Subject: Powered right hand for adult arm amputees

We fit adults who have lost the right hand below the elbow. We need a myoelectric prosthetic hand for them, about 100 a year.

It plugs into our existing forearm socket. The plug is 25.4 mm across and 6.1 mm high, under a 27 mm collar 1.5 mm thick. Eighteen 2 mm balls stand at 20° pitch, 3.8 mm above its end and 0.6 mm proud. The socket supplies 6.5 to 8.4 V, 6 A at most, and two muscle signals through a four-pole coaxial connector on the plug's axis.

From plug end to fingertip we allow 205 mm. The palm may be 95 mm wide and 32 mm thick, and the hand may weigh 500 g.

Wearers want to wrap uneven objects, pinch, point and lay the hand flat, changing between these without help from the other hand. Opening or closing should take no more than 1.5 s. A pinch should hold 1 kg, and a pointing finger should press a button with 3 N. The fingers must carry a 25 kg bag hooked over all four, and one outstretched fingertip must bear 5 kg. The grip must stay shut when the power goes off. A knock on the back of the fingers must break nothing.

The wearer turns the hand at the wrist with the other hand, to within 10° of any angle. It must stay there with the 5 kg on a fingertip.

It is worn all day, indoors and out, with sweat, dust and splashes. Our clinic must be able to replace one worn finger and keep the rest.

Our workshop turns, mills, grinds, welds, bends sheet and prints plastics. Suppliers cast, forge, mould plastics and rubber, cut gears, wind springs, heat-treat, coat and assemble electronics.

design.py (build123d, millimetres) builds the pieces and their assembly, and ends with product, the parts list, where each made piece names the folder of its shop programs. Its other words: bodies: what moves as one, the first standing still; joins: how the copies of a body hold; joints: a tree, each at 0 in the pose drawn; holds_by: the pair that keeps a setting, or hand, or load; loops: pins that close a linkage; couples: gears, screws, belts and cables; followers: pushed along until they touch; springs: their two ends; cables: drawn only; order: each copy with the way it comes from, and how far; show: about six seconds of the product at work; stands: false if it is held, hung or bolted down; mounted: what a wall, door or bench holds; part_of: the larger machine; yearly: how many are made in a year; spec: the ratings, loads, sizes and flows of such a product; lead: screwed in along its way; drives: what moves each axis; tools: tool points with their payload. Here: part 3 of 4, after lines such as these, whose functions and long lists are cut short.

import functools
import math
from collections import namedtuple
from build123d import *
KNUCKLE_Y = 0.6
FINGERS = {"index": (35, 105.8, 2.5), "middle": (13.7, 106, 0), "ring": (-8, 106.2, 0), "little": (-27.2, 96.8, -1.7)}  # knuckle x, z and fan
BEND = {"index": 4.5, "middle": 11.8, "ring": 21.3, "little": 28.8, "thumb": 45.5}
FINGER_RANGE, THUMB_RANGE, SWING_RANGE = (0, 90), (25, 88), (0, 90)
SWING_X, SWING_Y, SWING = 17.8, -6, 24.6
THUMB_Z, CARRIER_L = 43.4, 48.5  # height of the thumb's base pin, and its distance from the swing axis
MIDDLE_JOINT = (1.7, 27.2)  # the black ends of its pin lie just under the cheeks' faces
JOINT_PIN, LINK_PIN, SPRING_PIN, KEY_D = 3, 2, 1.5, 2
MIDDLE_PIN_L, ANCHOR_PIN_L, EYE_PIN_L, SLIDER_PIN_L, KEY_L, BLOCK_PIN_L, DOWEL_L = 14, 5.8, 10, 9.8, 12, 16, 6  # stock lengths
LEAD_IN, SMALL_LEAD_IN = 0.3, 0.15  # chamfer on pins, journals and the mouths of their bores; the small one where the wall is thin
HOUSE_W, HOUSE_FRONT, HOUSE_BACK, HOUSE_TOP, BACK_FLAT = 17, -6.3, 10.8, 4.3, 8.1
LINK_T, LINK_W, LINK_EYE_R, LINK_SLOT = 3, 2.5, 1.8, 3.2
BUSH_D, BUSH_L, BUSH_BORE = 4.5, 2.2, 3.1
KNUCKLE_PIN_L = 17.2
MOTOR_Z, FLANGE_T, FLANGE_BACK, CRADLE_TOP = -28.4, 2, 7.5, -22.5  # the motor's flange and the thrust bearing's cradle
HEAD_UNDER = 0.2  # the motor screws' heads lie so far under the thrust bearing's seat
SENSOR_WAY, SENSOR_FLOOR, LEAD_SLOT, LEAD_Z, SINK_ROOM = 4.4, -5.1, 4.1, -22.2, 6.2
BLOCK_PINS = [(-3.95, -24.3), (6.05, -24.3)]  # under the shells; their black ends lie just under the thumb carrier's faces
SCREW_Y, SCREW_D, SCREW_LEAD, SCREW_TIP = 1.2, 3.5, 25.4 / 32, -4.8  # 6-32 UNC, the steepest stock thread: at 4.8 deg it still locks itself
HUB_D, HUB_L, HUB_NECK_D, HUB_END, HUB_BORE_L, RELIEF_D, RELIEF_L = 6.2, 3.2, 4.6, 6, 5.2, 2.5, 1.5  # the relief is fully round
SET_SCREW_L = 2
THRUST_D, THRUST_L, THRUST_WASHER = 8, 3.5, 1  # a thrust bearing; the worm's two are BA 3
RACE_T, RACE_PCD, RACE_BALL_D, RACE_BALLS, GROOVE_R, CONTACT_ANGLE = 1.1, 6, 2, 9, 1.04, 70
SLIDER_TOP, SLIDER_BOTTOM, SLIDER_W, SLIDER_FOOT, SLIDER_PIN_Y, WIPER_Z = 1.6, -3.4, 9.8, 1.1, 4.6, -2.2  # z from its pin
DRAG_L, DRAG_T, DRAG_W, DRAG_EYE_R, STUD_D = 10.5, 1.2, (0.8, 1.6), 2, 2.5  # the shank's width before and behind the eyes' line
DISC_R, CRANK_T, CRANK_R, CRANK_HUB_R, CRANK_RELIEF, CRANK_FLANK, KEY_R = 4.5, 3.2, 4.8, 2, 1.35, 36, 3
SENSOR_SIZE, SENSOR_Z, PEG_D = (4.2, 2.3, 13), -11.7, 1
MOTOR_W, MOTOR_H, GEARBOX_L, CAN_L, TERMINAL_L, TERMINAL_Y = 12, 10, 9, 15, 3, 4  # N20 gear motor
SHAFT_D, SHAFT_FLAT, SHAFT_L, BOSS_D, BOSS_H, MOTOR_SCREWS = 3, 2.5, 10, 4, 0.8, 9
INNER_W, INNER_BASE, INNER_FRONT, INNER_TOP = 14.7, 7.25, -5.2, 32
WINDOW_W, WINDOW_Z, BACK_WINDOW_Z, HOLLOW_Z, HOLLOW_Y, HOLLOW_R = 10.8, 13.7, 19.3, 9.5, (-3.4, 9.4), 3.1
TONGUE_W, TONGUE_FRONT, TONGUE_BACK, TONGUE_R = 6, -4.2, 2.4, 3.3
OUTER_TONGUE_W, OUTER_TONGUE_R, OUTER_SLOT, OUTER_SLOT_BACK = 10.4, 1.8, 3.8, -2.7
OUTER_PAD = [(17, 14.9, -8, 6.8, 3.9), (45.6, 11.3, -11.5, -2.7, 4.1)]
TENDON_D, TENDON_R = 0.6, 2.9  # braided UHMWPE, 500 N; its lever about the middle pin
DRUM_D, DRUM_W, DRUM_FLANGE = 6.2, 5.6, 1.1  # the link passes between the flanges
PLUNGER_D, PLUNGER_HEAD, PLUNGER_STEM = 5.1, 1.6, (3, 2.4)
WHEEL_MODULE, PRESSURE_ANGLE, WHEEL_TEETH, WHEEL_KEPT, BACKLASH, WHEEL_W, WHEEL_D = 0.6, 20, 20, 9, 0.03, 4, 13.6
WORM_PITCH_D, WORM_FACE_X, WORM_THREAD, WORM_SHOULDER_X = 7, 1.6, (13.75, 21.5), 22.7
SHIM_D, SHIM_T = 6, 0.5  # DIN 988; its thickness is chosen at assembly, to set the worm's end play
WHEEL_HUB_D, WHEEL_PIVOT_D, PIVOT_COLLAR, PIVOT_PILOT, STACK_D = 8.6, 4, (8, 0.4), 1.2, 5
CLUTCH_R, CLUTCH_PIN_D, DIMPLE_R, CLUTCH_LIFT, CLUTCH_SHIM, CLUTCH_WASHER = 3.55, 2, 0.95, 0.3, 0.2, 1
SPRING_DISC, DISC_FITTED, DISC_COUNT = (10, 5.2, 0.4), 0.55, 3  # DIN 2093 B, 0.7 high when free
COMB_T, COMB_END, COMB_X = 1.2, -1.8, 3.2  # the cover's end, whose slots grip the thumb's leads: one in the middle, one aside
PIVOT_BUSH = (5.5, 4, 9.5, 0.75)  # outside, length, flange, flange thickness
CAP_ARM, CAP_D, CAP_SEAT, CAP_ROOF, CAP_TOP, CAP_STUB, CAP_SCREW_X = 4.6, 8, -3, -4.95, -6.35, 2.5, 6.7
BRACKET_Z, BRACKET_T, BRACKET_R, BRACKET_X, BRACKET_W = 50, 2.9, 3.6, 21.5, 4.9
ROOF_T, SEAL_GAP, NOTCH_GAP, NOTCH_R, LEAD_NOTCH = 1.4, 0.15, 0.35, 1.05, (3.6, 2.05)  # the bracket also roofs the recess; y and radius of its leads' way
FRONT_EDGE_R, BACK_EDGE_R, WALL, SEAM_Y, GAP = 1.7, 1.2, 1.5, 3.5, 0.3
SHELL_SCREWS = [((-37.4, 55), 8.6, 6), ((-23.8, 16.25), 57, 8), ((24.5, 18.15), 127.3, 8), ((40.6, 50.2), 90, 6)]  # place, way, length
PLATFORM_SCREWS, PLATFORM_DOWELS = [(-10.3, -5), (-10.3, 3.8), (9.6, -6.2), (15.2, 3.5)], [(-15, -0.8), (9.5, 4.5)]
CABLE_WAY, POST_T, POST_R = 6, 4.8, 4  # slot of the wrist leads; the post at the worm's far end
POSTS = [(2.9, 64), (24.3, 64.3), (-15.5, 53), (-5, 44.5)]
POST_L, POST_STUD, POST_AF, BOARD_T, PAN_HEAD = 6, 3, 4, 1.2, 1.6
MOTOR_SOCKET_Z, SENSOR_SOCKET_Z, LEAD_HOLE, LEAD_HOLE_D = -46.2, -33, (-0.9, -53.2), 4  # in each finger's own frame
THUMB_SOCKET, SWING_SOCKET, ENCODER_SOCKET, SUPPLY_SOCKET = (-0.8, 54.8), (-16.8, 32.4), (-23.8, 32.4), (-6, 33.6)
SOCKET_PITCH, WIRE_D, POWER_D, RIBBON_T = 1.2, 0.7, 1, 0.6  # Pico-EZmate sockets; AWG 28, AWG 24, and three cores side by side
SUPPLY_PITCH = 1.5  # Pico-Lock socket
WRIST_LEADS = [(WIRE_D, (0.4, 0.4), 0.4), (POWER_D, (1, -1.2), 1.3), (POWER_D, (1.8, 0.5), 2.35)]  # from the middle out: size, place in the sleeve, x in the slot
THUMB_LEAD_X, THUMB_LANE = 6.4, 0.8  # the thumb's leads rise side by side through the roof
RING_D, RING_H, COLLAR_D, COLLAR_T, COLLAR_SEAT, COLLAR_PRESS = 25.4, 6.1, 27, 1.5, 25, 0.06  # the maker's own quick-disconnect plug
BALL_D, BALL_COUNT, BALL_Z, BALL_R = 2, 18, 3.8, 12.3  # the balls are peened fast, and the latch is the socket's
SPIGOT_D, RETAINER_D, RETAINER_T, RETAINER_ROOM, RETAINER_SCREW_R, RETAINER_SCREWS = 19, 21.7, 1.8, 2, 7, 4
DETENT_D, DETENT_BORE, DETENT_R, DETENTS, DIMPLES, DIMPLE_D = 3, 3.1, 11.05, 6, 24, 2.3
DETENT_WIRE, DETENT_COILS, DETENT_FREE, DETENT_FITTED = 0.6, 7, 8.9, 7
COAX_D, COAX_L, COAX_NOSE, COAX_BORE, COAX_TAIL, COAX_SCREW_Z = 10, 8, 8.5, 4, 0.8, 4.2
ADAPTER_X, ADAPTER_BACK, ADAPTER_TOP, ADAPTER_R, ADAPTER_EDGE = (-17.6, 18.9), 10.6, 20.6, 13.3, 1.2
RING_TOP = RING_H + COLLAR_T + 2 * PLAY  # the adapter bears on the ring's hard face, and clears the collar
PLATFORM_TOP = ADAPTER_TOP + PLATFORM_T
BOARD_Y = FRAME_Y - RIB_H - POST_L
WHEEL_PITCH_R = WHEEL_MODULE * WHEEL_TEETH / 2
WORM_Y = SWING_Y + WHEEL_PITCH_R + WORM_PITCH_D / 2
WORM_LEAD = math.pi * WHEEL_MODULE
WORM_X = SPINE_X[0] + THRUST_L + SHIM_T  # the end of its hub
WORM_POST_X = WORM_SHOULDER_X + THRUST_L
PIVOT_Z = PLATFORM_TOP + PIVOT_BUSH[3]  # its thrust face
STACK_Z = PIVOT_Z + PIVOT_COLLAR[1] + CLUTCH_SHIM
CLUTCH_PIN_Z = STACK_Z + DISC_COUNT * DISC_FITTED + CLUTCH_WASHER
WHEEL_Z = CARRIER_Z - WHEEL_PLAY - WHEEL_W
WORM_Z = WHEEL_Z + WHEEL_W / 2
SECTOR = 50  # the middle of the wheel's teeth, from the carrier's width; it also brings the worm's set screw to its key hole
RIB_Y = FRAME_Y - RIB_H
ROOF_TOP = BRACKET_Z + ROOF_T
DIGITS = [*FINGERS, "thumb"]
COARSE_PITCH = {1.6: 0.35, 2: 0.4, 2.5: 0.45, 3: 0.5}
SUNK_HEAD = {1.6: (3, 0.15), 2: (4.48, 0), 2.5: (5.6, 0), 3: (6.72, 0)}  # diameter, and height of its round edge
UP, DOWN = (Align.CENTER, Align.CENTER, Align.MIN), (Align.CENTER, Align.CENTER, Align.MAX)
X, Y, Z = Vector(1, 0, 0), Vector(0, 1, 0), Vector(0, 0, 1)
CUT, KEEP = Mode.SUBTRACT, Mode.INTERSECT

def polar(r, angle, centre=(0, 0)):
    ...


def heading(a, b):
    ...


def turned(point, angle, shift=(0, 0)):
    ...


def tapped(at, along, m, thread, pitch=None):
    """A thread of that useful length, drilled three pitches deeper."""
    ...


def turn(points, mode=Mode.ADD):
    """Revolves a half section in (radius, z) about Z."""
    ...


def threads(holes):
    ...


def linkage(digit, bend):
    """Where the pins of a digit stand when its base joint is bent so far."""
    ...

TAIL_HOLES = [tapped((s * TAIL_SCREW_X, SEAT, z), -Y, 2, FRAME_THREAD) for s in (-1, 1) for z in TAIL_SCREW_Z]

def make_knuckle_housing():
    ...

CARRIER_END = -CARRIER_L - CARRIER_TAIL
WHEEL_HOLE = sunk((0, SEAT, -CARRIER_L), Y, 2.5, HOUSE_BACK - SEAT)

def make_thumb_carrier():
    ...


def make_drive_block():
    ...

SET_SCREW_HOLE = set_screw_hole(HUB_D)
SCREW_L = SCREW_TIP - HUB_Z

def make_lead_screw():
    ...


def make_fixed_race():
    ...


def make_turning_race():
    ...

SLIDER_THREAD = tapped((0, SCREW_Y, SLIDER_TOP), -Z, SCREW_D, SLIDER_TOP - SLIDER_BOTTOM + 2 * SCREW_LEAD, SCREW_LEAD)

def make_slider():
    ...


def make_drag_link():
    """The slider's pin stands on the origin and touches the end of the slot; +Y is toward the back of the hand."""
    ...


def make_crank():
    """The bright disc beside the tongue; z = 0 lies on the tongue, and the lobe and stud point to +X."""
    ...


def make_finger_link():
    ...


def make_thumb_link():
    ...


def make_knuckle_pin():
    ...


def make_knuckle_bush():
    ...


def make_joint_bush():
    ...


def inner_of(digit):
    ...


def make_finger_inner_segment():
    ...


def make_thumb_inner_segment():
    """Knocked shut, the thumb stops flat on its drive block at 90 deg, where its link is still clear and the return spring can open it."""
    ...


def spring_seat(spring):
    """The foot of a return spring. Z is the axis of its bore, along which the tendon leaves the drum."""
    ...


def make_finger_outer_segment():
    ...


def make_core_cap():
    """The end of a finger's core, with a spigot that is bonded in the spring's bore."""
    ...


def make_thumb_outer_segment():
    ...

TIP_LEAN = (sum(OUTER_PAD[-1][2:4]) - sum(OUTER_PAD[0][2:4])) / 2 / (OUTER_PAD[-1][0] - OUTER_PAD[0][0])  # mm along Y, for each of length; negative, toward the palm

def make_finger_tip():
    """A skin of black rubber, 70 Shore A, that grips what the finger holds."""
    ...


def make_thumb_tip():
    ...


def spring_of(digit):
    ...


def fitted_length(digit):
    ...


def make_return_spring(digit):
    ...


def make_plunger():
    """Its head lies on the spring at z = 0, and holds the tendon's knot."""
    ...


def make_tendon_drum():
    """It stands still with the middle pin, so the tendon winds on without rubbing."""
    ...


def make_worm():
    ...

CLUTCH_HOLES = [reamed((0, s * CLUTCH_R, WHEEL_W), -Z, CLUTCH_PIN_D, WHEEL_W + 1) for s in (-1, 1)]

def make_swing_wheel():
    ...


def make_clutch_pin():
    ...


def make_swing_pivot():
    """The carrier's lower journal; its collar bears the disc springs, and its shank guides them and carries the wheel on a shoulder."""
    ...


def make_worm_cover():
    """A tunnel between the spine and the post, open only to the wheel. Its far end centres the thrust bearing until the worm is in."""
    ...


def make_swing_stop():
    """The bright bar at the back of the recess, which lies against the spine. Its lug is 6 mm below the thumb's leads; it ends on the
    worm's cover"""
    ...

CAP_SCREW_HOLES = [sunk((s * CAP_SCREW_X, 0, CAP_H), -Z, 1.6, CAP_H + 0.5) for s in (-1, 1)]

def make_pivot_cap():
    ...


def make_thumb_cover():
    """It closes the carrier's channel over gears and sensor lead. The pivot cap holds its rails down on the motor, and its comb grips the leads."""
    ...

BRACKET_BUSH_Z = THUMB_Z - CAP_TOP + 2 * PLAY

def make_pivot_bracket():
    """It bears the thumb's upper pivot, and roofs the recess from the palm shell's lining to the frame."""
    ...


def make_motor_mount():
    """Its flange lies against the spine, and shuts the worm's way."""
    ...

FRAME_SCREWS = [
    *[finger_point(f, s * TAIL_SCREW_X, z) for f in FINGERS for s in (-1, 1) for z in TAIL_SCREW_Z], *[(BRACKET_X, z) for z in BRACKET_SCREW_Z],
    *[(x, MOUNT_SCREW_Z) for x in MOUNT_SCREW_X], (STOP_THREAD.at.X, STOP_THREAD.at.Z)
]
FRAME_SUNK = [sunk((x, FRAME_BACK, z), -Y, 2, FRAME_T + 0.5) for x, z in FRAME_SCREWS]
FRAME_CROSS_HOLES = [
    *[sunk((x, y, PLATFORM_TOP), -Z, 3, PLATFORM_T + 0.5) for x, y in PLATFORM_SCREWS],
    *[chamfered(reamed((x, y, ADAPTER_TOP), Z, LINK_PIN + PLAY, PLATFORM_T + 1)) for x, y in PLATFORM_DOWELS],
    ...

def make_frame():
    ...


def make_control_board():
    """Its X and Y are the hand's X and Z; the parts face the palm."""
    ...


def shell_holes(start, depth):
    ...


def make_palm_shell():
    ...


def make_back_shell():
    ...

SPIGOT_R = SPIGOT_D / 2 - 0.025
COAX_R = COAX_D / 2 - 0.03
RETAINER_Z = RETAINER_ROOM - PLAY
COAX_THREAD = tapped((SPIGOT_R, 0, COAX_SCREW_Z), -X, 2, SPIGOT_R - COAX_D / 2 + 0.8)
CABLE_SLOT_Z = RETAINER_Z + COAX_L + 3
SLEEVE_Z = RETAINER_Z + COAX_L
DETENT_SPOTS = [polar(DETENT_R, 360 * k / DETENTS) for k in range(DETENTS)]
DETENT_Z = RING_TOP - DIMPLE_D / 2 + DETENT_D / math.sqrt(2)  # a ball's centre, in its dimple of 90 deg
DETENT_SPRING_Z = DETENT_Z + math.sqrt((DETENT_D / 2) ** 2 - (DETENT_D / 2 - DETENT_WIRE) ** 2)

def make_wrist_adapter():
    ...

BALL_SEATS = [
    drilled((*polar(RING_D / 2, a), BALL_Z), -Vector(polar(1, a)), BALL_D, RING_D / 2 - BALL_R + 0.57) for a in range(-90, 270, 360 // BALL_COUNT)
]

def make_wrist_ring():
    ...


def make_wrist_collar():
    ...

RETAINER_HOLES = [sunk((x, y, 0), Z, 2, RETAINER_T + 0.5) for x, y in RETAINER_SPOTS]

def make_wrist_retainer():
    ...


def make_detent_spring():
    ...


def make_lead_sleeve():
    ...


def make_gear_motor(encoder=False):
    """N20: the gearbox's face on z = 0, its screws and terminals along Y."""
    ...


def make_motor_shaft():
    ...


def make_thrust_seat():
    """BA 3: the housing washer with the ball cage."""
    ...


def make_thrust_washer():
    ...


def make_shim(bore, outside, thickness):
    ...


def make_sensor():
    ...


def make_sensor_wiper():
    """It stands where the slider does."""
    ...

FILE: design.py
def make_sunk_screw(m, length):
    head, edge = SUNK_HEAD[m]
    with BuildPart() as screw:
        turn(
            [
                (0, 0), (head / 2, 0), *([(head / 2, -edge)] if edge else []), (m / 2, -edge - (head - m) / 2), (m / 2, 0.1 * m - length),
                (0.4 * m, -length), (0, -length)
            ]
        )
        with BuildSketch():
            RegularPolygon(0.33 * m, 6, major_radius=False)
        extrude(amount=-0.45 * m, mode=CUT)
    return screw.part

def make_pan_screw():
    """ISO 7045 M2 x 4."""
    with BuildPart() as screw:
        turn([(0, -4), (0.76, -4), (1, -3.76), (1, 0), (2, 0), (2, 0.7), (1.2, PAN_HEAD), (0, PAN_HEAD)])
        with Locations((0, 0, PAN_HEAD)):
            Box(2, 0.45, 1, align=DOWN, mode=CUT)
            Box(0.45, 2, 1, align=DOWN, mode=CUT)
    return screw.part


def make_set_screw():
    """ISO 4026 M2."""
    with BuildPart() as screw:
        turn([(0, 0), (1, 0), (1, 0.24 - SET_SCREW_L), (0.76, -SET_SCREW_L), (0, -SET_SCREW_L)])
        with BuildSketch():
            RegularPolygon(0.45, 6, major_radius=False)
        extrude(amount=-0.78, mode=CUT)
    return screw.part


def make_dowel(d, length):
    with BuildPart() as dowel:
        Cylinder(d / 2, length, align=UP)
        chamfer(dowel.edges().filter_by(GeomType.CIRCLE), 0.1 * d)
    return dowel.part


def make_spring_pin(d, length):
    r, wall = d / 2, d / 5
    with BuildPart() as pin:
        turn([(r - wall, 0), (r - 0.15, 0), (r, 0.35), (r, length - 0.35), (r - 0.15, length), (r - wall, length)])
        with Locations((0, -r)):
            Box(0.18, r, length, align=UP, mode=CUT)
    return pin.part


def make_disc_spring():
    """As fitted: its inner edge stands on z = 0."""
    outside, bore, thick = SPRING_DISC
    with BuildPart() as disc:
        turn([(bore / 2, 0), (outside / 2, DISC_FITTED - thick), (outside / 2, DISC_FITTED), (bore / 2, thick)])
    return disc.part


def make_pivot_bush():
    d, length, flange, thick = PIVOT_BUSH
    with BuildPart() as bush:
        turn(
            [
                (WHEEL_PIVOT_D / 2, thick - length), (d / 2 - 0.3, thick - length), (d / 2, thick - length + 0.5), (d / 2, 0), (flange / 2, 0),
                (flange / 2, thick), (WHEEL_PIVOT_D / 2 + 0.2, thick), (WHEEL_PIVOT_D / 2, thick - 0.2)
            ]
        )
    return bush.part


def make_board_post():
    with BuildPart() as post:
        with BuildSketch():
            RegularPolygon(POST_AF / 2, 6, major_radius=False)
        extrude(amount=POST_L)
        turn([(0, 0), (0.74, 0), (0.74, -0.6), (1, -0.6), (1, 0.24 - POST_STUD), (0.76, -POST_STUD), (0, -POST_STUD)])
        with Locations((0, 0, POST_L)):
            Cylinder(1, 4, align=DOWN, mode=CUT)
    return post.part


def make_wrist_connector():
    body, nose = COAX_R, COAX_NOSE / 2 - 0.05
    with BuildPart() as connector:
        turn(
            [
                (COAX_BORE / 2, -RETAINER_T), (nose, -RETAINER_T), (nose, 0), (body, 0), (body, COAX_L), (2.6, COAX_L), (2.6, COAX_L + COAX_TAIL),
                (0, COAX_L + COAX_TAIL), (0, COAX_L - 1), (COAX_BORE / 2, COAX_L - 1)
            ]
        )
    return connector.part


def make_ball(d):
    with BuildPart() as ball:
        Sphere(d / 2)
    return ball.part


# ---- Places
def module_place(digit):
    if digit == "thumb":
        out = Vector(polar(1, SWING - 90))
        return Plane(Vector(SWING_X, SWING_Y, THUMB_Z) + out * CARRIER_L, x_dir=out.cross(Z), z_dir=out).location
    x, z, fan = FINGERS[digit]
    return Pos(x, KNUCKLE_Y, z) * Rot(0, fan, 0)


def across(x, point, angle=0, way=1):
    """In a module: a place whose Z points across (way is its sign), and whose X points at that angle from the module's Y."""
    return Plane((x, *point), x_dir=(0, *polar(1, angle)), z_dir=(way, 0, 0)).location


def in_hole(hole, sunk_by=0.0):
    """The place of a screw whose shank points into the hole."""
    return Plane(hole.at + hole.along * sunk_by, z_dir=-hole.along).location


POSE = {d: linkage(d, BEND[d]) for d in DIGITS}
MODULE = {d: module_place(d) for d in DIGITS}
INNER = {d: MODULE[d] * Rot(BEND[d], 0, 0) for d in DIGITS}
OUTER = {d: INNER[d] * Pos(0, *MIDDLE_JOINT) * Rot(POSE[d].tip_bend, 0, 0) for d in DIGITS}
SLIDER = {d: MODULE[d] * Pos(0, 0, POSE[d].slider[1]) for d in DIGITS}
LINK = {d: MODULE[d] * across(-LINK_T / 2, POSE[d].anchor, heading(POSE[d].anchor, POSE[d].eye)) for d in DIGITS}
MOTOR = {d: MODULE[d] * Pos(0, SCREW_Y, MOTOR_Z) for d in DIGITS}
MOTOR["swing"] = Plane((WORM_FACE_X, WORM_Y, WORM_Z), x_dir=-Y, z_dir=X).location
TOOTH_X = SWING_X - WHEEL_PITCH_R * math.radians(SWING + SECTOR - 90)  # where a wheel tooth lies in the worm's groove
SHAFT = {d: MOTOR[d] * Rot(0, 0, 90) for d in DIGITS} | {"swing": MOTOR["swing"] * Rot(0, 0, 360 * (WORM_THREAD[0] - TOOTH_X) / WORM_LEAD)}
HUB = {d: place * Pos(0, 0, FLANGE_T + THRUST_L + SHIM_T * (d == "swing")) for d, place in SHAFT.items()}
SET_SCREWS = [
    *[place * in_hole(SET_SCREW_HOLE, HUB_D / 2 - (SHAFT_FLAT - SHAFT_D / 2) - SET_SCREW_L) for place in HUB.values()],
    in_hole(COAX_THREAD, SPIGOT_R - COAX_R - SET_SCREW_L)
]
RACE = {d: MOTOR[d] * Pos(0, 0, FLANGE_T) for d in DIGITS}
RACE_BALL_SPOTS = [(*polar(RACE_PCD / 2, 360 * k / RACE_BALLS), THRUST_L / 2) for k in range(RACE_BALLS)]
THRUSTS = [MOTOR["swing"] * Pos(0, 0, FLANGE_T), Plane((WORM_POST_X, WORM_Y, WORM_Z), z_dir=-X).location]
WHEEL = Pos(SWING_X, SWING_Y, WHEEL_Z) * Rot(0, 0, SWING + SECTOR)
PIVOT = Pos(SWING_X, SWING_Y, PIVOT_Z)
DISCS = [Pos(SWING_X, SWING_Y, STACK_Z + (k + k % 2) * DISC_FITTED) * Rot(180 * (k % 2), 0, 0) for k in range(DISC_COUNT)]  # up and down in turn
RETURN_SPRING = {d: OUTER[d] * spring_seat(spring_of(d)).location for d in DIGITS}
PLUNGER = {d: RETURN_SPRING[d] * Pos(0, 0, fitted_length(d)) for d in DIGITS}
CAP = MODULE["thumb"] * Plane((0, CAP_SEAT, -CARRIER_L), x_dir=X, z_dir=-Y).location
SIDES = (1, -1)
KNUCKLE_BUSHES = [
    *[MODULE[d] * across(s * HOUSE_W / 2, (0, 0), 0, -s) for d in DIGITS for s in SIDES],
    Plane((SWING_X, SWING_Y, BRACKET_BUSH_Z + BUSH_L), z_dir=-Z).location,
    Plane((WORM_POST_X + POST_T - LEAD_IN, WORM_Y, WORM_Z), z_dir=-X).location,
]
DRAG_X = TONGUE_W / 2 + 0.07 + DRAG_T / 2  # the middle of each link
POST_PLACES = [Plane((x, RIB_Y, z), x_dir=X, z_dir=-Y).location for x, z in POSTS]
SHORT_SHELL_SCREWS, LONG_SHELL_SCREWS = ([in_hole(h) for h, s in zip(shell_holes(0, WALL), SHELL_SCREWS) if s[2] == length] for length in (6, 8))

if __name__ == "__main__":
    housing, block, lead_screw, slider = make_knuckle_housing(), make_drive_block(), make_lead_screw(), make_slider()
    drag_link, crank, knuckle_pin, bush = make_drag_link(), make_crank(), make_knuckle_pin(), make_joint_bush()
    bronze_bush, tip, disc = make_knuckle_bush(), make_finger_tip(), make_disc_spring()
    detent_ball, detent_spring = make_ball(DETENT_D), make_detent_spring()
    inner, outer, link = make_finger_inner_segment(), make_finger_outer_segment(), make_finger_link()
    motor, shaft, seat, washer = make_gear_motor(), make_motor_shaft(), make_thrust_seat(), make_thrust_washer()
    sensor, wiper, post, ball = make_sensor(), make_sensor_wiper(), make_board_post(), make_ball(BALL_D)
    middle_pin, anchor_pin, dowel = make_dowel(JOINT_PIN, MIDDLE_PIN_L), make_dowel(LINK_PIN, ANCHOR_PIN_L), make_dowel(LINK_PIN, DOWEL_L)
    eye_pin, slider_pin = make_dowel(LINK_PIN, EYE_PIN_L), make_dowel(LINK_PIN, SLIDER_PIN_L)
    key, block_pin, set_screw, pan_screw = make_spring_pin(KEY_D, KEY_L), make_spring_pin(SPRING_PIN, BLOCK_PIN_L), make_set_screw(), make_pan_screw()
    fixed_race, turning_race, race_ball = make_fixed_race(), make_turning_race(), make_ball(RACE_BALL_D)
    core_cap, plunger, drum, clutch_pin = make_core_cap(), make_plunger(), make_tendon_drum(), make_clutch_pin()
    motor_screw, cap_screw = make_sunk_screw(1.6, 3), make_sunk_screw(1.6, 6)
    m2_short, m2_long, m3 = make_sunk_screw(2, 6), make_sunk_screw(2, 8), make_sunk_screw(3, 10)
    assembly = Compound(children=[
        Location() * make_wrist_ring(),  # Wrist ring-1
        Pos(0, 0, RING_H) * make_wrist_collar(),  # Wrist collar-1
        *[Pos(h.at + h.along * (RING_D / 2 - BALL_R)) * ball for h in BALL_SEATS],  # Wrist ball
        Location() * make_wrist_adapter(),  # Wrist adapter-1
        *[Pos(x, y, DETENT_Z) * detent_ball for x, y in DETENT_SPOTS],  # Detent ball
        *[Pos(x, y, DETENT_SPRING_Z) * detent_spring for x, y in DETENT_SPOTS],  # Detent spring
        Pos(0, 0, RETAINER_Z) * make_wrist_connector(),  # Wrist connector-1
        Pos(0, 0, SLEEVE_Z) * make_lead_sleeve(),  # Lead sleeve-1
        Pos(0, 0, RETAINER_Z - RETAINER_T) * make_wrist_retainer(),  # Wrist retainer-1
        *[Pos(0, 0, RETAINER_Z - RETAINER_T) * in_hole(h) * m2_short for h in RETAINER_HOLES],  # Retainer screw
        *[Pos(x, y, ADAPTER_TOP - DOWEL_L / 2) * dowel for x, y in PLATFORM_DOWELS],  # Platform dowel
        Location() * make_frame(),  # Frame-1
        *[in_hole(h) * m3 for h in FRAME_CROSS_HOLES[:len(PLATFORM_SCREWS)]],  # Platform screw
        *[in_hole(h) * m2_short for h in FRAME_SUNK],  # Frame screw
        Location() * make_palm_shell(),  # Palm shell-1
        Location() * make_back_shell(),  # Back shell-1
        *[place * m2_short for place in SHORT_SHELL_SCREWS],  # Short shell screw
        *[place * m2_long for place in LONG_SHELL_SCREWS],  # Long shell screw
        *[place * post for place in POST_PLACES],  # Board post
        Plane.XZ.offset(-BOARD_Y).location * make_control_board(),  # Control board-1
        *[place * Pos(0, 0, POST_L + BOARD_T) * pan_screw for place in POST_PLACES],  # Board screw
        *[MODULE[d] * housing for d in FINGERS],  # Knuckle housing
        *[INNER[d] * inner for d in FINGERS],  # Finger inner segment
        *[OUTER[d] * outer for d in FINGERS],  # Finger outer segment
        *[OUTER[d] * core_cap for d in FINGERS],  # Core cap
        *[OUTER[d] * tip for d in FINGERS],  # Finger tip
        *[LINK[d] * link for d in FINGERS],  # Finger link
        *[MOTOR[d] * motor for d in FINGERS],  # Finger motor
        *[SHAFT[d] * shaft for d in FINGERS],  # Finger motor shaft
        MODULE["thumb"] * make_thumb_carrier(),  # Thumb carrier-1
        INNER["thumb"] * make_thumb_inner_segment(),  # Thumb inner segment-1
        OUTER["thumb"] * make_thumb_outer_segment(),  # Thumb outer segment-1
        OUTER["thumb"] * make_thumb_tip(),  # Thumb tip-1
        LINK["thumb"] * make_thumb_link(),  # Thumb link-1
        MOTOR["thumb"] * motor,  # Thumb motor-1
        SHAFT["thumb"] * shaft,  # Thumb motor shaft-1
        MODULE["thumb"] * make_thumb_cover(),  # Thumb cover-1
        RETURN_SPRING["index"] * make_return_spring("index"),  # Index return spring-1
        RETURN_SPRING["middle"] * make_return_spring("middle"),  # Middle return spring-1
        RETURN_SPRING["ring"] * make_return_spring("ring"),  # Ring return spring-1
        RETURN_SPRING["little"] * make_return_spring("little"),  # Little return spring-1
        RETURN_SPRING["thumb"] * make_return_spring("thumb"),  # Thumb return spring-1
        *[PLUNGER[d] * plunger for d in DIGITS],  # Plunger
        *[INNER[d] * across(-DRUM_W / 2, MIDDLE_JOINT) * drum for d in DIGITS],  # Tendon drum
        *[MODULE[d] * block for d in DIGITS],  # Drive block
        *[MODULE[d] * across(-BLOCK_PIN_L / 2, pin) * block_pin for d in DIGITS for pin in BLOCK_PINS],  # Block pin
        *[place * Pos(0, s * MOTOR_SCREWS / 2, FLANGE_T - HEAD_UNDER) * motor_screw for place in MOTOR.values() for s in SIDES],  # Motor screw
        *[RACE[d] * fixed_race for d in DIGITS],  # Fixed race
        *[RACE[d] * Pos(at) * race_ball for d in DIGITS for at in RACE_BALL_SPOTS],  # Race ball
        *[HUB[d] * Rot(180, 0, 0) * turning_race for d in DIGITS],  # Turning race
        *[place * seat for place in THRUSTS],  # Thrust bearing
        *[place * washer for place in THRUSTS],  # Thrust bearing washer
        *[HUB[d] * lead_screw for d in DIGITS],  # Lead screw
        *[place * set_screw for place in SET_SCREWS],  # Set screw
        *[SLIDER[d] * slider for d in DIGITS],  # Slider
        *[MODULE[d] * across(-SLIDER_PIN_L / 2, POSE[d].slider) * slider_pin for d in DIGITS],  # Slider pin
        *[MODULE[d] * sensor for d in DIGITS],  # Position sensor
        *[SLIDER[d] * wiper for d in DIGITS],  # Sensor wiper
        *[MODULE[d] * across(s * DRAG_X + DRAG_T / 2, POSE[d].slider, heading(POSE[d].slider, POSE[d].stud), -1) * drag_link for d in DIGITS for s in SIDES],  # Drag link
        *[MODULE[d] * across(s * TONGUE_W / 2, (0, 0), POSE[d].crank_angle, s) * crank for d in DIGITS for s in SIDES],  # Crank
        *[MODULE[d] * across(-KEY_L / 2, polar(KEY_R, POSE[d].crank_angle + 180)) * key for d in DIGITS],  # Crank key
        *[MODULE[d] * across(-KNUCKLE_PIN_L / 2, (0, 0)) * knuckle_pin for d in DIGITS],  # Knuckle pin
        *[place * bronze_bush for place in KNUCKLE_BUSHES],  # Knuckle bush
        *[OUTER[d] * across(s * OUTER_TONGUE_W / 2, (0, 0), 0, -s) * bush for d in DIGITS for s in SIDES],  # Joint bush
        *[MODULE[d] * across(-MIDDLE_PIN_L / 2, POSE[d].middle) * middle_pin for d in DIGITS],  # Middle pin
        *[MODULE[d] * across(-ANCHOR_PIN_L / 2, POSE[d].anchor) * anchor_pin for d in DIGITS],  # Anchor pin
        *[MODULE[d] * across(-EYE_PIN_L / 2, POSE[d].eye) * eye_pin for d in DIGITS],  # Eye pin
        Location() * make_motor_mount(),  # Motor mount-1
        MOTOR["swing"] * make_gear_motor(encoder=True),  # Swing motor-1
        SHAFT["swing"] * shaft,  # Swing motor shaft-1
        HUB["swing"] * make_worm(),  # Worm-1
        HUB["swing"] * Pos(0, 0, -SHIM_T) * make_shim(SHAFT_D, SHIM_D, SHIM_T),  # Worm shim-1
        Location() * make_worm_cover(),  # Worm cover-1
        Location() * make_swing_stop(),  # Swing stop-1
        WHEEL * make_swing_wheel(),  # Swing wheel-1
        PIVOT * make_swing_pivot(),  # Swing pivot-1
        Pos(SWING_X, SWING_Y, STACK_Z - CLUTCH_SHIM) * make_shim(STACK_D, SPRING_DISC[0], CLUTCH_SHIM),  # Clutch shim-1
        *[place * disc for place in DISCS],  # Disc spring
        Pos(SWING_X, SWING_Y, CLUTCH_PIN_Z - CLUTCH_WASHER) * make_shim(STACK_D, SPRING_DISC[0], CLUTCH_WASHER),  # Clutch washer-1
        *[WHEEL * Pos(h.at.X, h.at.Y, CLUTCH_PIN_Z - WHEEL_Z) * clutch_pin for h in CLUTCH_HOLES],  # Clutch pin
        MODULE["thumb"] * in_hole(WHEEL_HOLE) * make_sunk_screw(2.5, 6),  # Wheel screw-1
        Pos(SWING_X, SWING_Y, PLATFORM_TOP) * make_pivot_bush(),  # Pivot bush-1
        CAP * make_pivot_cap(),  # Pivot cap-1
        *[CAP * in_hole(h) * cap_screw for h in CAP_SCREW_HOLES],  # Cap screw
        Location() * make_pivot_bracket(),  # Pivot bracket-1
    ])


def copy(name, digit, side=None):
    """The name of a digit's copy of a piece; side is given where it has two."""
    k = DIGITS.index(digit)
    if "Finger" in name or name == "Knuckle housing":
        return f"{name}-{k + 1}" if digit in FINGERS else name.replace("Finger", "Thumb").replace("Knuckle housing", "Thumb carrier") + "-1"
    return f"{name}-{k + 1 if side is None else 2 * k + 1 + SIDES.index(side)}"


def return_spring(digit):
    return f"{digit.title()} return spring"


def copies(name, first, last):
    return [f"{name}-{k}" for k in range(first, last + 1)]


def race_balls(digit):
    first = RACE_BALLS * DIGITS.index(digit)
    return copies("Race ball", first + 1, first + RACE_BALLS)


def core_caps(digit):
    return [copy("Core cap", digit)] if digit in FINGERS else []


def spot(place, *point):
    return list((place * Pos(*point)).position)


def way(place, direction):
    return list((place * Pos(direction)).position - place.position)


def base_of(digit):
    return "thumb carrier" if digit == "thumb" else "palm"


def fixed_copies(d):
    return [
        *[copy(name, d) for name in ("Knuckle housing", "Drive block", "Finger motor", "Fixed race", "Position sensor", "Anchor pin")], *race_balls(d),
        *[copy(name, d, s) for name in ("Knuckle bush", "Motor screw", "Block pin") for s in SIDES]
    ]


def digit_bodies(d):
    return {
        f"{d} inner": [
            *[copy(name, d) for name in ("Finger inner segment", "Crank key", "Knuckle pin", "Middle pin", "Tendon drum")],
            *[copy("Crank", d, s) for s in SIDES]
        ],
        f"{d} outer": [
            *[copy(name, d) for name in ("Finger outer segment", "Finger tip", "Eye pin")], *[copy("Joint bush", d, s) for s in SIDES], *core_caps(d),
            f"{return_spring(d)}-1"
        ],
        f"{d} plunger": [copy("Plunger", d)],
        f"{d} link": [copy("Finger link", d)],
        f"{d} slider": [copy(name, d) for name in ("Slider", "Slider pin", "Sensor wiper")],
        f"{d} screw": [copy(name, d) for name in ("Lead screw", "Set screw", "Finger motor shaft", "Turning race")],
        f"{d} drag links": [copy("Drag link", d, s) for s in SIDES],  # twins on one pin and two studs in line
    }


def digit_joins(d):
    in_pairs = [
        ("Knuckle bush", "Knuckle housing"), ("Joint bush", "Finger outer segment"), ("Crank", "Crank key"), ("Block pin", "Drive block"),
        ("Block pin", "Knuckle housing")
    ]
    pressed = [
        ("Knuckle pin", "Finger inner segment"), ("Crank key", "Finger inner segment"), ("Middle pin", "Finger inner segment"),
        ("Slider pin", "Slider")
    ]
    bonded = [
        ("Position sensor", "Drive block"), ("Anchor pin", "Knuckle housing"), ("Eye pin", "Finger outer segment"), ("Finger tip", "Finger outer segment")
    ]
    return [
        *[[copy(a, d), copy(b, d), "press"] for a, b in pressed], *[[copy(a, d), copy(b, d), "glue"] for a, b in bonded],
        *[[copy(a, d, s), copy(b, d), "press"] for a, b in in_pairs for s in SIDES],
        *[[cap, copy("Finger outer segment", d), "glue"] for cap in core_caps(d)]
    ]


def digit_joints(d):
    pose, place = POSE[d], MODULE[d]
    hinge = lambda name, on, moves, point: {
        "name": f"{d} {name}", "type": "hinge", "on": on, "moves": f"{d} {moves}", "at": spot(place, 0, *point), "axis": way(place, X)
    }
    return [
        hinge("base", base_of(d), "inner", (0, 0)) | {"range": [end - BEND[d] for end in (THUMB_RANGE if d == "thumb" else FINGER_RANGE)]},
        hinge("tip", f"{d} inner", "outer", pose.middle),
        hinge("anchor", base_of(d), "link", pose.anchor),
        hinge("stud", f"{d} inner", "drag links", pose.stud),
        {
            "name": f"{d} slide", "type": "slide", "on": base_of(d), "moves": f"{d} slider", "at": spot(SLIDER[d], 0, SCREW_Y, 0),
            "axis": way(place, Z)
        },
        {"name": f"{d} spindle", "type": "hinge", "on": base_of(d), "moves": f"{d} screw", "at": spot(HUB[d], 0, 0, 0), "axis": way(place, Z)},
        {
            "name": f"{d} return", "type": "slide", "on": f"{d} outer", "moves": f"{d} plunger", "at": spot(PLUNGER[d], 0, 0, 0),
            "axis": way(PLUNGER[d], Z)
        },
    ]


def digit_loops(d):
    """The slider's pin is a plain pivot of the drag links for as long as the return spring holds them against it."""
    pin = lambda a, b, point: {"between": [f"{d} {a}", f"{d} {b}"], "at": spot(MODULE[d], 0, *point), "axis": way(MODULE[d], X)}
    return [pin("link", "outer", POSE[d].eye), pin("drag links", "slider", POSE[d].slider)]


def digit_spring(d):
    return {"copy": f"{return_spring(d)}-1", "from": [f"{d} outer", spot(RETURN_SPRING[d], 0, 0, 0)], "to": [f"{d} plunger", spot(PLUNGER[d], 0, 0, 0)]}


def put(names, direction, travel=25):
    return {"put": [names] if isinstance(names, str) else names, "from": list(direction), "travel": travel}


def group(name, first, *steps):
    return {"group": name, "steps": [{"put": [first]}, *steps]}


def digit_order(d):
    """The bench work on one digit, which ends in a group of its name. A short slave pin lines the cranks up with the tongue while they
    are pressed on their key; the knuckle pin later pushes it out. Each press ends flush, on the face of its tool. The tendon goes in with
    the plunger; once the middle pin is in, it is drawn through the inner segment to its mark, and knotted."""
    own, towards = lambda name, side=None: copy(name, d, side), lambda direction: way(MODULE[d], direction)
    stack = [put(name, Z) for name in ("Clutch shim-1", *copies("Disc spring", 1, DISC_COUNT), "Clutch washer-1", "Swing wheel-1", copies("Clutch pin", 1, 2))]
    clutch = [group("clutch", "Swing pivot-1", *stack), put("@clutch", -Z), put("Wheel screw-1", Z)] if d == "thumb" else []
    return_unit = [put(name, way(PLUNGER[d], Z), 40) for name in (f"{return_spring(d)}-1", own("Plunger"), *core_caps(d))]
    bearing = [put(names, towards(Z), 30) for names in (own("Fixed race"), *[race_balls(d)[k::3] for k in range(3)], own("Turning race"))]
    cap = [put("Thumb cover-1", Z), put("Pivot cap-1", Z), put(copies("Cap screw", 1, 2), Z)] if d == "thumb" else []
    aside = max(turned(POSE[d].anchor, -BEND[d])[0] + LINK_EYE_R + GAP - inner_of(d).passage_back, 0)
    over_link = [way(INNER[d], Vector(0, aside, -2.5)), way(INNER[d], Z * -42)]  # the passage is steered over the link's free eye
    cranks = [
        step for k, s in enumerate(SIDES, 1)
        for step in (group(f"{d} crank {k}", own("Crank", s), put(own("Drag link", s), towards(X * -s))), put(f"@{d} crank {k}", towards(X * s)))
    ]
    return [
        group(
            f"{d} segments", own("Finger outer segment"), *[put(own("Joint bush", s), towards(X * s)) for s in SIDES],
            *return_unit, put(own("Tendon drum"), way(OUTER[d], -Z)), put(own("Finger link"), way(OUTER[d], -Y), 40), put(own("Eye pin"), towards(X)),
            put(own("Finger tip"), way(OUTER[d], Z if d == "thumb" else Vector(0, TIP_LEAN, 1).normalized()), 40),
            {"put": [own("Finger inner segment")], "path": over_link}, put(own("Middle pin"), towards(X)), put(own("Crank key"), towards(-X)), *cranks
        ),
        group(f"{d} nut", own("Lead screw"), put(own("Slider"), towards(Z)), put([own("Position sensor"), own("Sensor wiper")], towards(-Y))),
        group(f"{d} housing", own("Knuckle housing"), *[put(own("Knuckle bush", s), towards(X * s)) for s in SIDES], *clutch),
        group(
            d, own("Drive block"), put([own("Finger motor"), own("Finger motor shaft")], towards(-Z)),
            put([own("Motor screw", s) for s in SIDES], towards(Z), 30), *bearing,
            put(f"@{d} nut", towards(Z), 30), put(own("Set screw"), towards(Y)), put(f"@{d} segments", towards(Y), 40),
            put(own("Slider pin"), towards(X)), put(f"@{d} housing", towards(Y), 30), put(own("Knuckle pin"), towards(X)),
            put(own("Anchor pin"), towards(-X)), put([own("Block pin", s) for s in SIDES], towards(X)), *cap
        ),
    ]


def finger_order(finger):
    """A finger is built on the bench, laid in its cradle and screwed to the frame."""
    first = len(TAIL_HOLES) * DIGITS.index(finger) + 1
    laid_in = {"put": [f"@{finger}"], "path": [way(MODULE[finger], Z * 3), [0, -25, 0]]}
    return [*digit_order(finger), laid_in, put(copies("Frame screw", first, first + len(TAIL_HOLES) - 1), Y)]


BLACK, SATIN, BRIGHT, STEEL = "black anodised", "black paint", "aluminium", "stainless steel"
# A slider's offset pin loads its skids and its screw in bending: the bronze is hard-drawn bar (CuSn8 R550), and the screw is hardened to 50 HRC.
# Cranks, worm, clutch pins and swing pivot are cut from 420 bar that is sold quenched and tempered (QT800, yield 600 MPa); the grade's name
#   leaves that state out
MADE = {  # material and finish
    "Wrist ring": ("free-cutting steel 11SMnPb30", "blackened steel"),
    "Wrist collar": ("stainless steel 303", STEEL),
    "Wrist adapter": ("aluminium 7075-T6", BLACK),
    "Wrist retainer": ("phosphor bronze", "bronze"),
    "Frame": ("aluminium 7075-T6", BLACK),
    "Palm shell": ("PA12", SATIN),
    "Back shell": ("PA12", SATIN),
    "Control board": ("FR4", "green plastic"),
    "Knuckle housing": ("aluminium 7075-T6", BLACK),
    "Finger inner segment": ("aluminium 7075-T6", BLACK),
    "Finger outer segment": ("PA12", SATIN),
    "Finger link": ("stainless spring steel 301", STEEL),
    "Thumb carrier": ("aluminium 7075-T6", BLACK),
    "Thumb inner segment": ("aluminium 7075-T6", BLACK),
    "Thumb outer segment": ("PA12", SATIN),
    "Thumb link": ("stainless spring steel 301", STEEL),
    "Drive block": ("aluminium 7075-T6", BRIGHT),
    "Lead screw": ("stainless steel 420", STEEL),
    "Slider": ("phosphor bronze", "bronze"),
    "Drag link": ("spring steel", "blackened steel"),
    "Crank": ("stainless steel 420", STEEL),
    "Knuckle pin": ("stainless steel 420", STEEL),
    "Joint bush": ("acetal (POM)", "black plastic"),
    "Motor mount": ("aluminium 7075-T6", BRIGHT),
    "Worm": ("stainless steel 420", "blackened steel"),
    "Swing wheel": ("phosphor bronze", "nickel"),
    "Pivot cap": ("stainless steel 303", STEEL),
    "Pivot bracket": ("aluminium 7075-T6", BRIGHT),
    "Knuckle bush": ("phosphor bronze", "blackened steel"),
    "Swing pivot": ("stainless steel 420", STEEL),
    "Thumb cover": ("PA12", SATIN),
    "Lead sleeve": ("PA12", "white plastic"),
    "Finger tip": ("rubber NBR", "black rubber"),
    "Thumb tip": ("rubber NBR", "black rubber"),
    "Detent spring": ("spring steel", "steel"),
    **{return_spring(d): ("stainless steel 304", STEEL) for d in DIGITS},
    "Plunger": ("acetal (POM)", "black plastic"),
    "Tendon drum": ("acetal (POM)", "black plastic"),
    "Core cap": ("PA12", "white plastic"),
    "Fixed race": ("bearing steel 100Cr6", "steel"),
    "Turning race": ("bearing steel 100Cr6", "steel"),
    "Clutch pin": ("stainless steel 420", STEEL),
    "Worm cover": ("PA12", SATIN),
    "Swing stop": ("aluminium 7075-T6", BRIGHT),
}
MOTOR_THREADS = threads([tapped((0, s * MOTOR_SCREWS / 2, 0), -Z, 1.6, 1.5) for s in SIDES])
PLANNED_THREADS = {
    "Lead screw": [
        {"male": True, "d": SCREW_D, "pitch": SCREW_LEAD, "from": [0, 0, HUB_END + RELIEF_L], "to": [0, 0, SCREW_L]}, *threads([SET_SCREW_HOLE])
    ],
    "Slider": threads([SLIDER_THREAD._replace(thread=SLIDER_TOP - SLIDER_BOTTOM)])
}


def made_piece(name):
    material, finish = MADE[name]
    piece = {"folder": name.lower().replace(" ", "_"), "material": material, "finish": finish}
    return piece | {"threads": PLANNED_THREADS[name]} if name in PLANNED_THREADS else piece


def gear_motor(name, kind, grams=8.5):
    unit = {"bought": f"N20 micro metal gear motor, 6 V high power, 1.6 A stall, {kind}", "material": "steel", "finish": "nickel"}
    return {name: unit | {"grams": grams, "threads": MOTOR_THREADS}, f"{name} shaft": unit | {"grams": 1.5}}


def small_screw(length):
    return {
        "bought": f"countersunk screw ISO 7046 M1.6 x {length}", "material": "stainless steel", "finish": STEEL,
        "threads": [{"male": True, "d": 1.6, "pitch": COARSE_PITCH[1.6], "from": [0, 0, -0.85], "to": [0, 0, -length]}]
    }


def spring_pin(name):
    return {"bought": name, "material": "spring steel", "finish": "blackened steel", "flexible": True}


THRUST_BEARING = {"bought": "thrust ball bearing BA 3, 3 x 8 x 3.5, 720 N static", "material": "bearing steel", "finish": "steel"}

POTENTIOMETER = {"bought": "slide potentiometer 10 k, position sensor, 8 mm travel, with lead", "material": "PBT", "finish": "black plastic"}
BOUGHT = {
    **gear_motor("Finger motor", "75:1, 410 rpm, 127 mN m stall"),
    **gear_motor("Thumb motor", "100:1, 310 rpm, 167 mN m stall"),
    **gear_motor("Swing motor", "100:1, 310 rpm, 167 mN m stall, with magnetic encoder", 9.5),
    "Thrust bearing": THRUST_BEARING | {"grams": 0.5},
    "Thrust bearing washer": THRUST_BEARING | {"grams": 0.3},
    "Position sensor": POTENTIOMETER | {"grams": 0.25},
    "Sensor wiper": POTENTIOMETER | {"grams": 0.02},
    "Wrist connector": {"bought": "coaxial rotary connector, 4 poles, 6 A", "material": "PBT", "finish": "black plastic", "grams": 1.5},
    "Wrist ball": {"bought": "BALL 2"},
    "Race ball": {"bought": "BALL 2"},
    "Detent ball": {"bought": "BALL 3"},
    "Disc spring": {
        "bought": "disc spring DIN 2093 B, 10 x 5.2 x 0.4, 209 N", "material": "spring steel 51CrV4", "finish": "blackened steel", "grams": 0.18,
        "flexible": True
    },
    "Pivot bush": {
        "bought": "flanged plain bush 4 x 5.5 x 4, flange 9.5, plastic", "material": "acetal (POM)", "finish": "black plastic", "grams": 0.12
    },
    "Board post": {
        "bought": "male-female hexagon standoff M2 x 6 + 3, 4 across flats, brass", "material": "brass", "finish": "brass", "grams": 0.68,
        "threads": [
            {"male": True, "d": 2, "pitch": COARSE_PITCH[2], "from": [0, 0, -0.6], "to": [0, 0, -POST_STUD]},
            *threads([tapped((0, 0, POST_L), -Z, 2, 4)])
        ]
    },
    "Motor screw": small_screw(3),  # enters 1.2, and 1.4 at its longest, of the 1.5 mm that the gearbox allows
    "Cap screw": small_screw(6),
    "Block pin": spring_pin("slotted spring pin ISO 8752 1.5 x 16, 1.58 kN"),
    "Crank key": spring_pin("slotted spring pin ISO 8752 2 x 12, heavy duty, 2.82 kN"),
    "Set screw": {"bought": "ISO4026 M2x2"},
    "Board screw": {"bought": "ISO7045 M2x4"},
    "Wheel screw": {"bought": "ISO10642 M2.5x6"},
    "Platform screw": {"bought": "ISO10642 M3x10"},
    "Frame screw": {"bought": "ISO10642 M2x6"},
    "Retainer screw": {"bought": "ISO10642 M2x6"},
    "Short shell screw": {"bought": "ISO10642 M2x6", "finish": "blackened steel"},
    "Long shell screw": {"bought": "ISO10642 M2x8", "finish": "blackened steel"},
    "Middle pin": {"bought": "ISO2338 3x14", "finish": "blackened steel"},
    "Anchor pin": {"bought": "needle roller 2 x 5.8, hardened", "material": "bearing steel", "finish": "steel"},
    "Eye pin": {"bought": "hardened dowel pin 2 m6 x 10, steel, ISO 8734", "material": "hardened steel, 60 HRC", "finish": "blackened steel", "grams": 0.25},
    "Slider pin": {"bought": "needle roller 2 x 9.8, hardened", "material": "bearing steel", "finish": "steel"},
    "Worm shim": {"bought": "shim ring 3 x 6 x 0.5, steel, DIN 988", "material": "steel strip, cold rolled", "finish": "steel", "grams": 0.083},
    "Clutch shim": {"bought": "shim ring 5 x 10 x 0.2, steel, DIN 988", "material": "steel strip, cold rolled", "finish": "steel", "grams": 0.09},
    "Clutch washer": {"bought": "support washer 5 x 10 x 1, hardened, DIN 988", "material": "spring steel", "finish": "blackened steel", "grams": 0.46},
    "Platform dowel": {"bought": "ISO2338 2x6"},
}
WRIST_COPIES = ["Wrist ring-1", "Wrist collar-1", *copies("Wrist ball", 1, BALL_COUNT)]
PALM_COPIES = [
    "Wrist adapter-1", *copies("Detent spring", 1, DETENTS), "Wrist connector-1", "Set screw-7", "Lead sleeve-1", "Wrist retainer-1",
    *copies("Retainer screw", 1, RETAINER_SCREWS), *copies("Platform dowel", 1, 2), "Frame-1", *copies("Platform screw", 1, 4),
    *copies("Frame screw", 1, len(FRAME_SCREWS)),
    "Palm shell-1", "Back shell-1", *copies("Short shell screw", 1, 2), *copies("Long shell screw", 1, 2), *copies("Board post", 1, 4),
    "Control board-1", *copies("Board screw", 1, 4),
    "Motor mount-1", "Swing motor-1", *copies("Motor screw", 11, 12), *copies("Thrust bearing", 1, 2), *copies("Knuckle bush", 11, 12), "Pivot bush-1",
    "Pivot bracket-1", "Worm cover-1", "Swing stop-1", *[name for d in FINGERS for name in fixed_copies(d)],
]
SHELL_SCREW_NAMES = ["Short shell screw-1", "Long shell screw-1", "Long shell screw-2", "Short shell screw-2"]
ENCODER_X = WORM_FACE_X - GEARBOX_L - CAN_L - TERMINAL_L
SOCKET_Y = BOARD_Y - BOARD_T - 0.8
TERMINAL_Z = MOTOR_Z - GEARBOX_L - CAN_L - 0.9
SENSOR_LEAD = [((0, SENSOR_FLOOR + 0.5, SENSOR_Z - SENSOR_SIZE[2] / 2), -Z), ((0, SENSOR_FLOOR - 0.15, BLOCK_PINS[0][1]), (0, -0.25, -1))]
THUMB_RIBBON = [  # under the cover, over the gearbox and beside the can
    ((0, -5.15, MOTOR_Z), -Z), ((2, -5.15, MOTOR_Z - GEARBOX_L), (0.3, 0, -1)), ((COMB_X, -4.45, -43), -Z), ((COMB_X, -4.45, CARRIER_END), -Z)
]
THUMB_RED_LEAD = [  # from the lower tag round the motor's rear bearing, up to the others
    ((0, SCREW_Y + TERMINAL_Y, TERMINAL_Z), X), ((COMB_X, SCREW_Y, TERMINAL_Z + 0.4), -Y), ((COMB_X, -3.4, CARRIER_END), -Z)
]


def run(body, place, *points):
    """Points of a cable on one body, each (point, direction) in that place."""
    return [[body, spot(place, *point), way(place, Vector(direction).normalized())] for point, direction in points]


def cable(d, colour, through):
    return {"d": d, "finish": f"{colour} rubber", "through": through}


def finger_cables(finger):
    y, bend_z, on_palm = SOCKET_Y - KNUCKLE_Y, MOTOR_SOCKET_Z - 4, functools.partial(run, "palm", MODULE[finger])
    return [
        cable(WIRE_D, "red", on_palm(((0, SCREW_Y - TERMINAL_Y, TERMINAL_Z), -Y), ((0.1, y, bend_z), Z), ((SOCKET_PITCH / 2, y, MOTOR_SOCKET_Z), Z))),
        cable(
            WIRE_D, "black",
            on_palm(
                ((0, SCREW_Y + TERMINAL_Y, TERMINAL_Z), (-1, -1.5, 0)), ((-1.6, SCREW_Y - TERMINAL_Y, TERMINAL_Z), -Y), ((-1.2, y, bend_z), Z),
                ((-SOCKET_PITCH / 2, y, MOTOR_SOCKET_Z), Z)
            )
        ),
        cable(RIBBON_T, "white", on_palm(*SENSOR_LEAD, ((0, y, SENSOR_SOCKET_Z + 3), -Z), ((0, y, SENSOR_SOCKET_Z), -Z))),
    ]


def thumb_cable(d, colour, lane, *in_carrier):
    """Out of the top of the carrier's tail, in a slack loop behind it, through the roof and into the board; lane keeps it beside the others."""
    (x, z), y = THUMB_SOCKET, LEAD_NOTCH[0] + lane * THUMB_LANE
    z += lane * THUMB_LANE
    fixed = run(
        "palm", Location(), ((THUMB_LEAD_X, y, BRACKET_Z), Z), ((THUMB_LEAD_X, y, ROOF_TOP), Z), ((THUMB_LEAD_X, -1, z), -Y),
        ((x + 3.5, SOCKET_Y, z), -X), ((x, SOCKET_Y, z), -X)
    )
    return cable(d, colour, run("thumb carrier", MODULE["thumb"], *in_carrier) + fixed)


def tendon(d):
    """From its knot in the inner segment over the drum to the plunger."""
    knot = Vector(*inner_of(d).knot, HOLLOW_Z)
    drum = Vector(min(knot.X, DRUM_W / 2 - DRUM_FLANGE - TENDON_D / 2), MIDDLE_JOINT[0] + TENDON_R + 0.3, MIDDLE_JOINT[1] - 1)
    return cable(
        TENDON_D, "black",
        run(f"{d} inner", INNER[d], ((knot.X, knot.Y, INNER_BASE + 1), Z), (knot, Z), (drum, drum - knot))
        + run(f"{d} outer", RETURN_SPRING[d], ((0, 0, 0), Z)) + run(f"{d} plunger", PLUNGER[d], ((0, 0, PLUNGER_HEAD / 2), Z))
    )


def swing_cable(d, colour, start_z, socket, aside):
    x, z = socket
    return cable(
        d, colour,
        run(
            "palm", Location(), ((ENCODER_X, WORM_Y - MOTOR_H / 2 + 0.3, start_z), ((x - ENCODER_X) / 8, -1, -0.1)),
            ((x + aside, SOCKET_Y, z - 2.5), Z), ((x + aside, SOCKET_Y, z), Z)
        )
    )


def wrist_cable(k, side):
    """From the coaxial connector, up the adapter's bore and slot, past the platform and into the board."""
    (x, z), (d, (out, y), lane), pin = SUPPLY_SOCKET, WRIST_LEADS[k], side * (k + 0.5) * SUPPLY_PITCH
    return cable(
        d, "black",
        run(
            "palm", Location(), ((side * out, y, SLEEVE_Z + COAX_TAIL), Z), ((side * out, y, CABLE_SLOT_Z), Z),
            ((side * lane, SOCKET_Y - 0.4, ADAPTER_TOP + 0.5), Z), ((x + pin, SOCKET_Y - 0.2, z - 3), Z), ((x + pin, SOCKET_Y - 0.2, z), Z)
        )
    )


def grip(**bends):
    return {("thumb swing" if d == "swing" else f"{d} base"): bend - (SWING if d == "swing" else BEND[d]) for d, bend in bends.items()}


product = {
    "name": "Myoelectric prosthetic hand",
    "yearly": 100,
    "part_of": "prosthetic arm",
    "stands": False,
    "mounted": ["Wrist ring-1"],
    "pieces": {name: made_piece(name) for name in MADE} | BOUGHT,
    "bodies": {
        "wrist": WRIST_COPIES,
        "palm": PALM_COPIES,
        "worm": ["Worm-1", "Worm shim-1", "Set screw-6", "Swing motor shaft-1", *copies("Thrust bearing washer", 1, 2)],
        "thumb carrier": [
            *fixed_copies("thumb"), "Swing wheel-1", "Swing pivot-1", "Clutch shim-1", *copies("Disc spring", 1, DISC_COUNT), "Clutch washer-1",
            *copies("Clutch pin", 1, 2), "Wheel screw-1", "Thumb cover-1", "Pivot cap-1", *copies("Cap screw", 1, 2)
        ],
        **{f"detent ball {k}": [f"Detent ball-{k}"] for k in range(1, DETENTS + 1)},
        **{name: held for d in DIGITS for name, held in digit_bodies(d).items()},
    },
    # All screws go in with low-strength threadlocker, the anchor pins with retaining compound, the tips, core caps and the ends of
    #   the eye pins with cyanoacrylate. Silicone beds the worm's cover and stops its key hole; it also seals the motor mount, the roof of
    #   the recess and its leads' way.
    # Lead screws, races, sliders, pins, worm, clutch and wrist detent run in lithium grease with PTFE (friction 0.12).
    "joins": [
        ["Wrist collar-1", "Wrist ring-1", "press"], *[[name, "Wrist ring-1", "crimp"] for name in copies("Wrist ball", 1, BALL_COUNT)],
        *[[name, "Wrist adapter-1", "press"] for name in copies("Platform dowel", 1, 2)],
        ["Pivot bush-1", "Frame-1", "press"], ["Knuckle bush-11", "Pivot bracket-1", "press"], ["Knuckle bush-12", "Frame-1", "press"],
        ["Worm cover-1", "Frame-1", "glue"],
        *[join for d in DIGITS for join in digit_joins(d)],
    ],
    "joints": [
        {
            "name": "wrist turn", "type": "hinge", "on": "wrist", "moves": "palm", "at": [0, 0, RING_TOP], "axis": [0, 0, 1],
            "holds_by": ["Detent ball-1", "Wrist ring-1"]
        },
        *[
            {
                "name": f"detent {k}", "type": "slide", "on": "palm", "moves": f"detent ball {k}", "at": [x, y, DETENT_Z], "axis": [0, 0, 1],
                "range": [0, RING_TOP + DETENT_D / 2 - DETENT_Z]
            }
            for k, (x, y) in enumerate(DETENT_SPOTS, 1)
        ],
        {
            "name": "thumb swing", "type": "hinge", "on": "palm", "moves": "thumb carrier", "at": [SWING_X, SWING_Y, THUMB_Z], "axis": [0, 0, 1],
            "range": [end - SWING for end in SWING_RANGE]
        },
        {"name": "worm spindle", "type": "hinge", "on": "palm", "moves": "worm", "at": [WORM_X, WORM_Y, WORM_Z], "axis": [1, 0, 0]},
        *[joint for d in DIGITS for joint in digit_joints(d)],
    ],
    "loops": [loop for d in DIGITS for loop in digit_loops(d)],
    "followers": [{"joint": f"detent {k}", "between": [f"Detent ball-{k}", "Wrist ring-1"], "toward": -1} for k in range(1, DETENTS + 1)],
    "springs": [
        *[digit_spring(d) for d in DIGITS],
        *[
            {"copy": f"Detent spring-{k}", "from": ["palm", [x, y, DETENT_SPRING_Z + DETENT_FITTED]], "to": [f"detent ball {k}", [x, y, DETENT_SPRING_Z]]}
            for k, (x, y) in enumerate(DETENT_SPOTS, 1)
        ],
    ],
    "couples": [
        {"follows": "worm spindle", "drive": "thumb swing", "ratio": WHEEL_TEETH, "between": ["Worm-1", "Swing wheel-1"]},
        *[
            {"follows": f"{d} spindle", "drive": f"{d} slide", "ratio": -360 / SCREW_LEAD, "between": [copy("Lead screw", d), copy("Slider", d)]}
            for d in DIGITS
        ],
        *[{"follows": f"{d} return", "drive": f"{d} tip", "ratio": -math.radians(TENDON_R), "cable": True} for d in DIGITS],  # the tendons
    ],
    # A motor runs for about a second, then rests while its screw or worm holds; rated is that short-time torque at 1.05 A
    # 80 mN m on a finger's screw (37% efficient) push with 236 N, 104 mN m on the thumb's with 308 N; guide and pins take 16% of that, and
    #   the return spring takes its share. A pinch of 8 N (friction 0.7) holds 1.1 kg. Peak is three tenths more, at 1.37 A. A finger closes in about 1 s.
    # The swing's worm is 39% efficient. It finds its zero on a stop of the frame at 0.3 A, and against the stops it also resets its clutch.
    "drives": [
        *[
            {"joint": f"{d} base", "by": [copy("Finger motor", d), copy("Finger motor shaft", d)], "rated": 0.7, "peak": 0.91, "speed": 85}
            for d in FINGERS
        ],
        {"joint": "thumb base", "by": ["Thumb motor-1", "Thumb motor shaft-1"], "rated": 0.9, "peak": 1.17, "speed": 62},
        {"joint": "thumb swing", "by": ["Swing motor-1", "Swing motor shaft-1"], "rated": 0.7, "peak": 0.77, "speed": 110},
    ],
    "tools": [
        *[{"on": copy("Finger tip", d), "at": spot(OUTER[d], 0, OUTER_PAD[-1][2], OUTER_PAD[-1][0]), "payload_kg": 0.45} for d in FINGERS],
        {"on": "Thumb tip-1", "at": spot(OUTER["thumb"], 0, -8, 22), "payload_kg": 1.1}
    ],
    # Battery rail: two lithium cells with their protection circuit in the forearm socket, 6.5 to 8.4 V, 6 A at most, by the coaxial
    #   connector and two pairs of AWG 24 leads to J1 and a 6.3 A fuse. The socket's switch cuts the drives; screws and worm then hold.
    # Logic rail: 3.3 V, 30 mA, from the regulator U1.
    # Motors, 1.05 A at rated torque and limited to 1.37 A (swing 0.9 and 1.03 A), on AWG 28 pairs: index J2 and middle J4 on bridge U3; ring J6
    #   and thumb J10 on U4; little J8 and swing J11 on U5. The controller reads each current and keeps their sum under 6 A.
    # Sensors, on flat leads to the controller U2: potentiometers of index J3, middle J5, ring J7, little J9 and thumb J10; the swing
    #   motor's encoder J12; the two muscle electrodes, by the connector's other two poles and J1.
    "cables": [
        *[wrist_cable(k, s) for k in range(len(WRIST_LEADS)) for s in SIDES],
        *[lead for finger in FINGERS for lead in finger_cables(finger)],
        *[tendon(d) for d in DIGITS],
        thumb_cable(WIRE_D, "red", 0, *THUMB_RED_LEAD),
        thumb_cable(WIRE_D, "black", 1, *[((0, SCREW_Y - TERMINAL_Y, z), -Z) for z in (TERMINAL_Z, CARRIER_END)]),
        thumb_cable(RIBBON_T, "white", -1, *SENSOR_LEAD, *THUMB_RIBBON),
        swing_cable(WIRE_D, "red", WORM_Z - 5.1, SWING_SOCKET, SOCKET_PITCH / 2),
        swing_cable(WIRE_D, "black", WORM_Z - 4.2, SWING_SOCKET, -SOCKET_PITCH / 2), swing_cable(RIBBON_T, "white", WORM_Z - 3.4, ENCODER_SOCKET, 0),
    ],
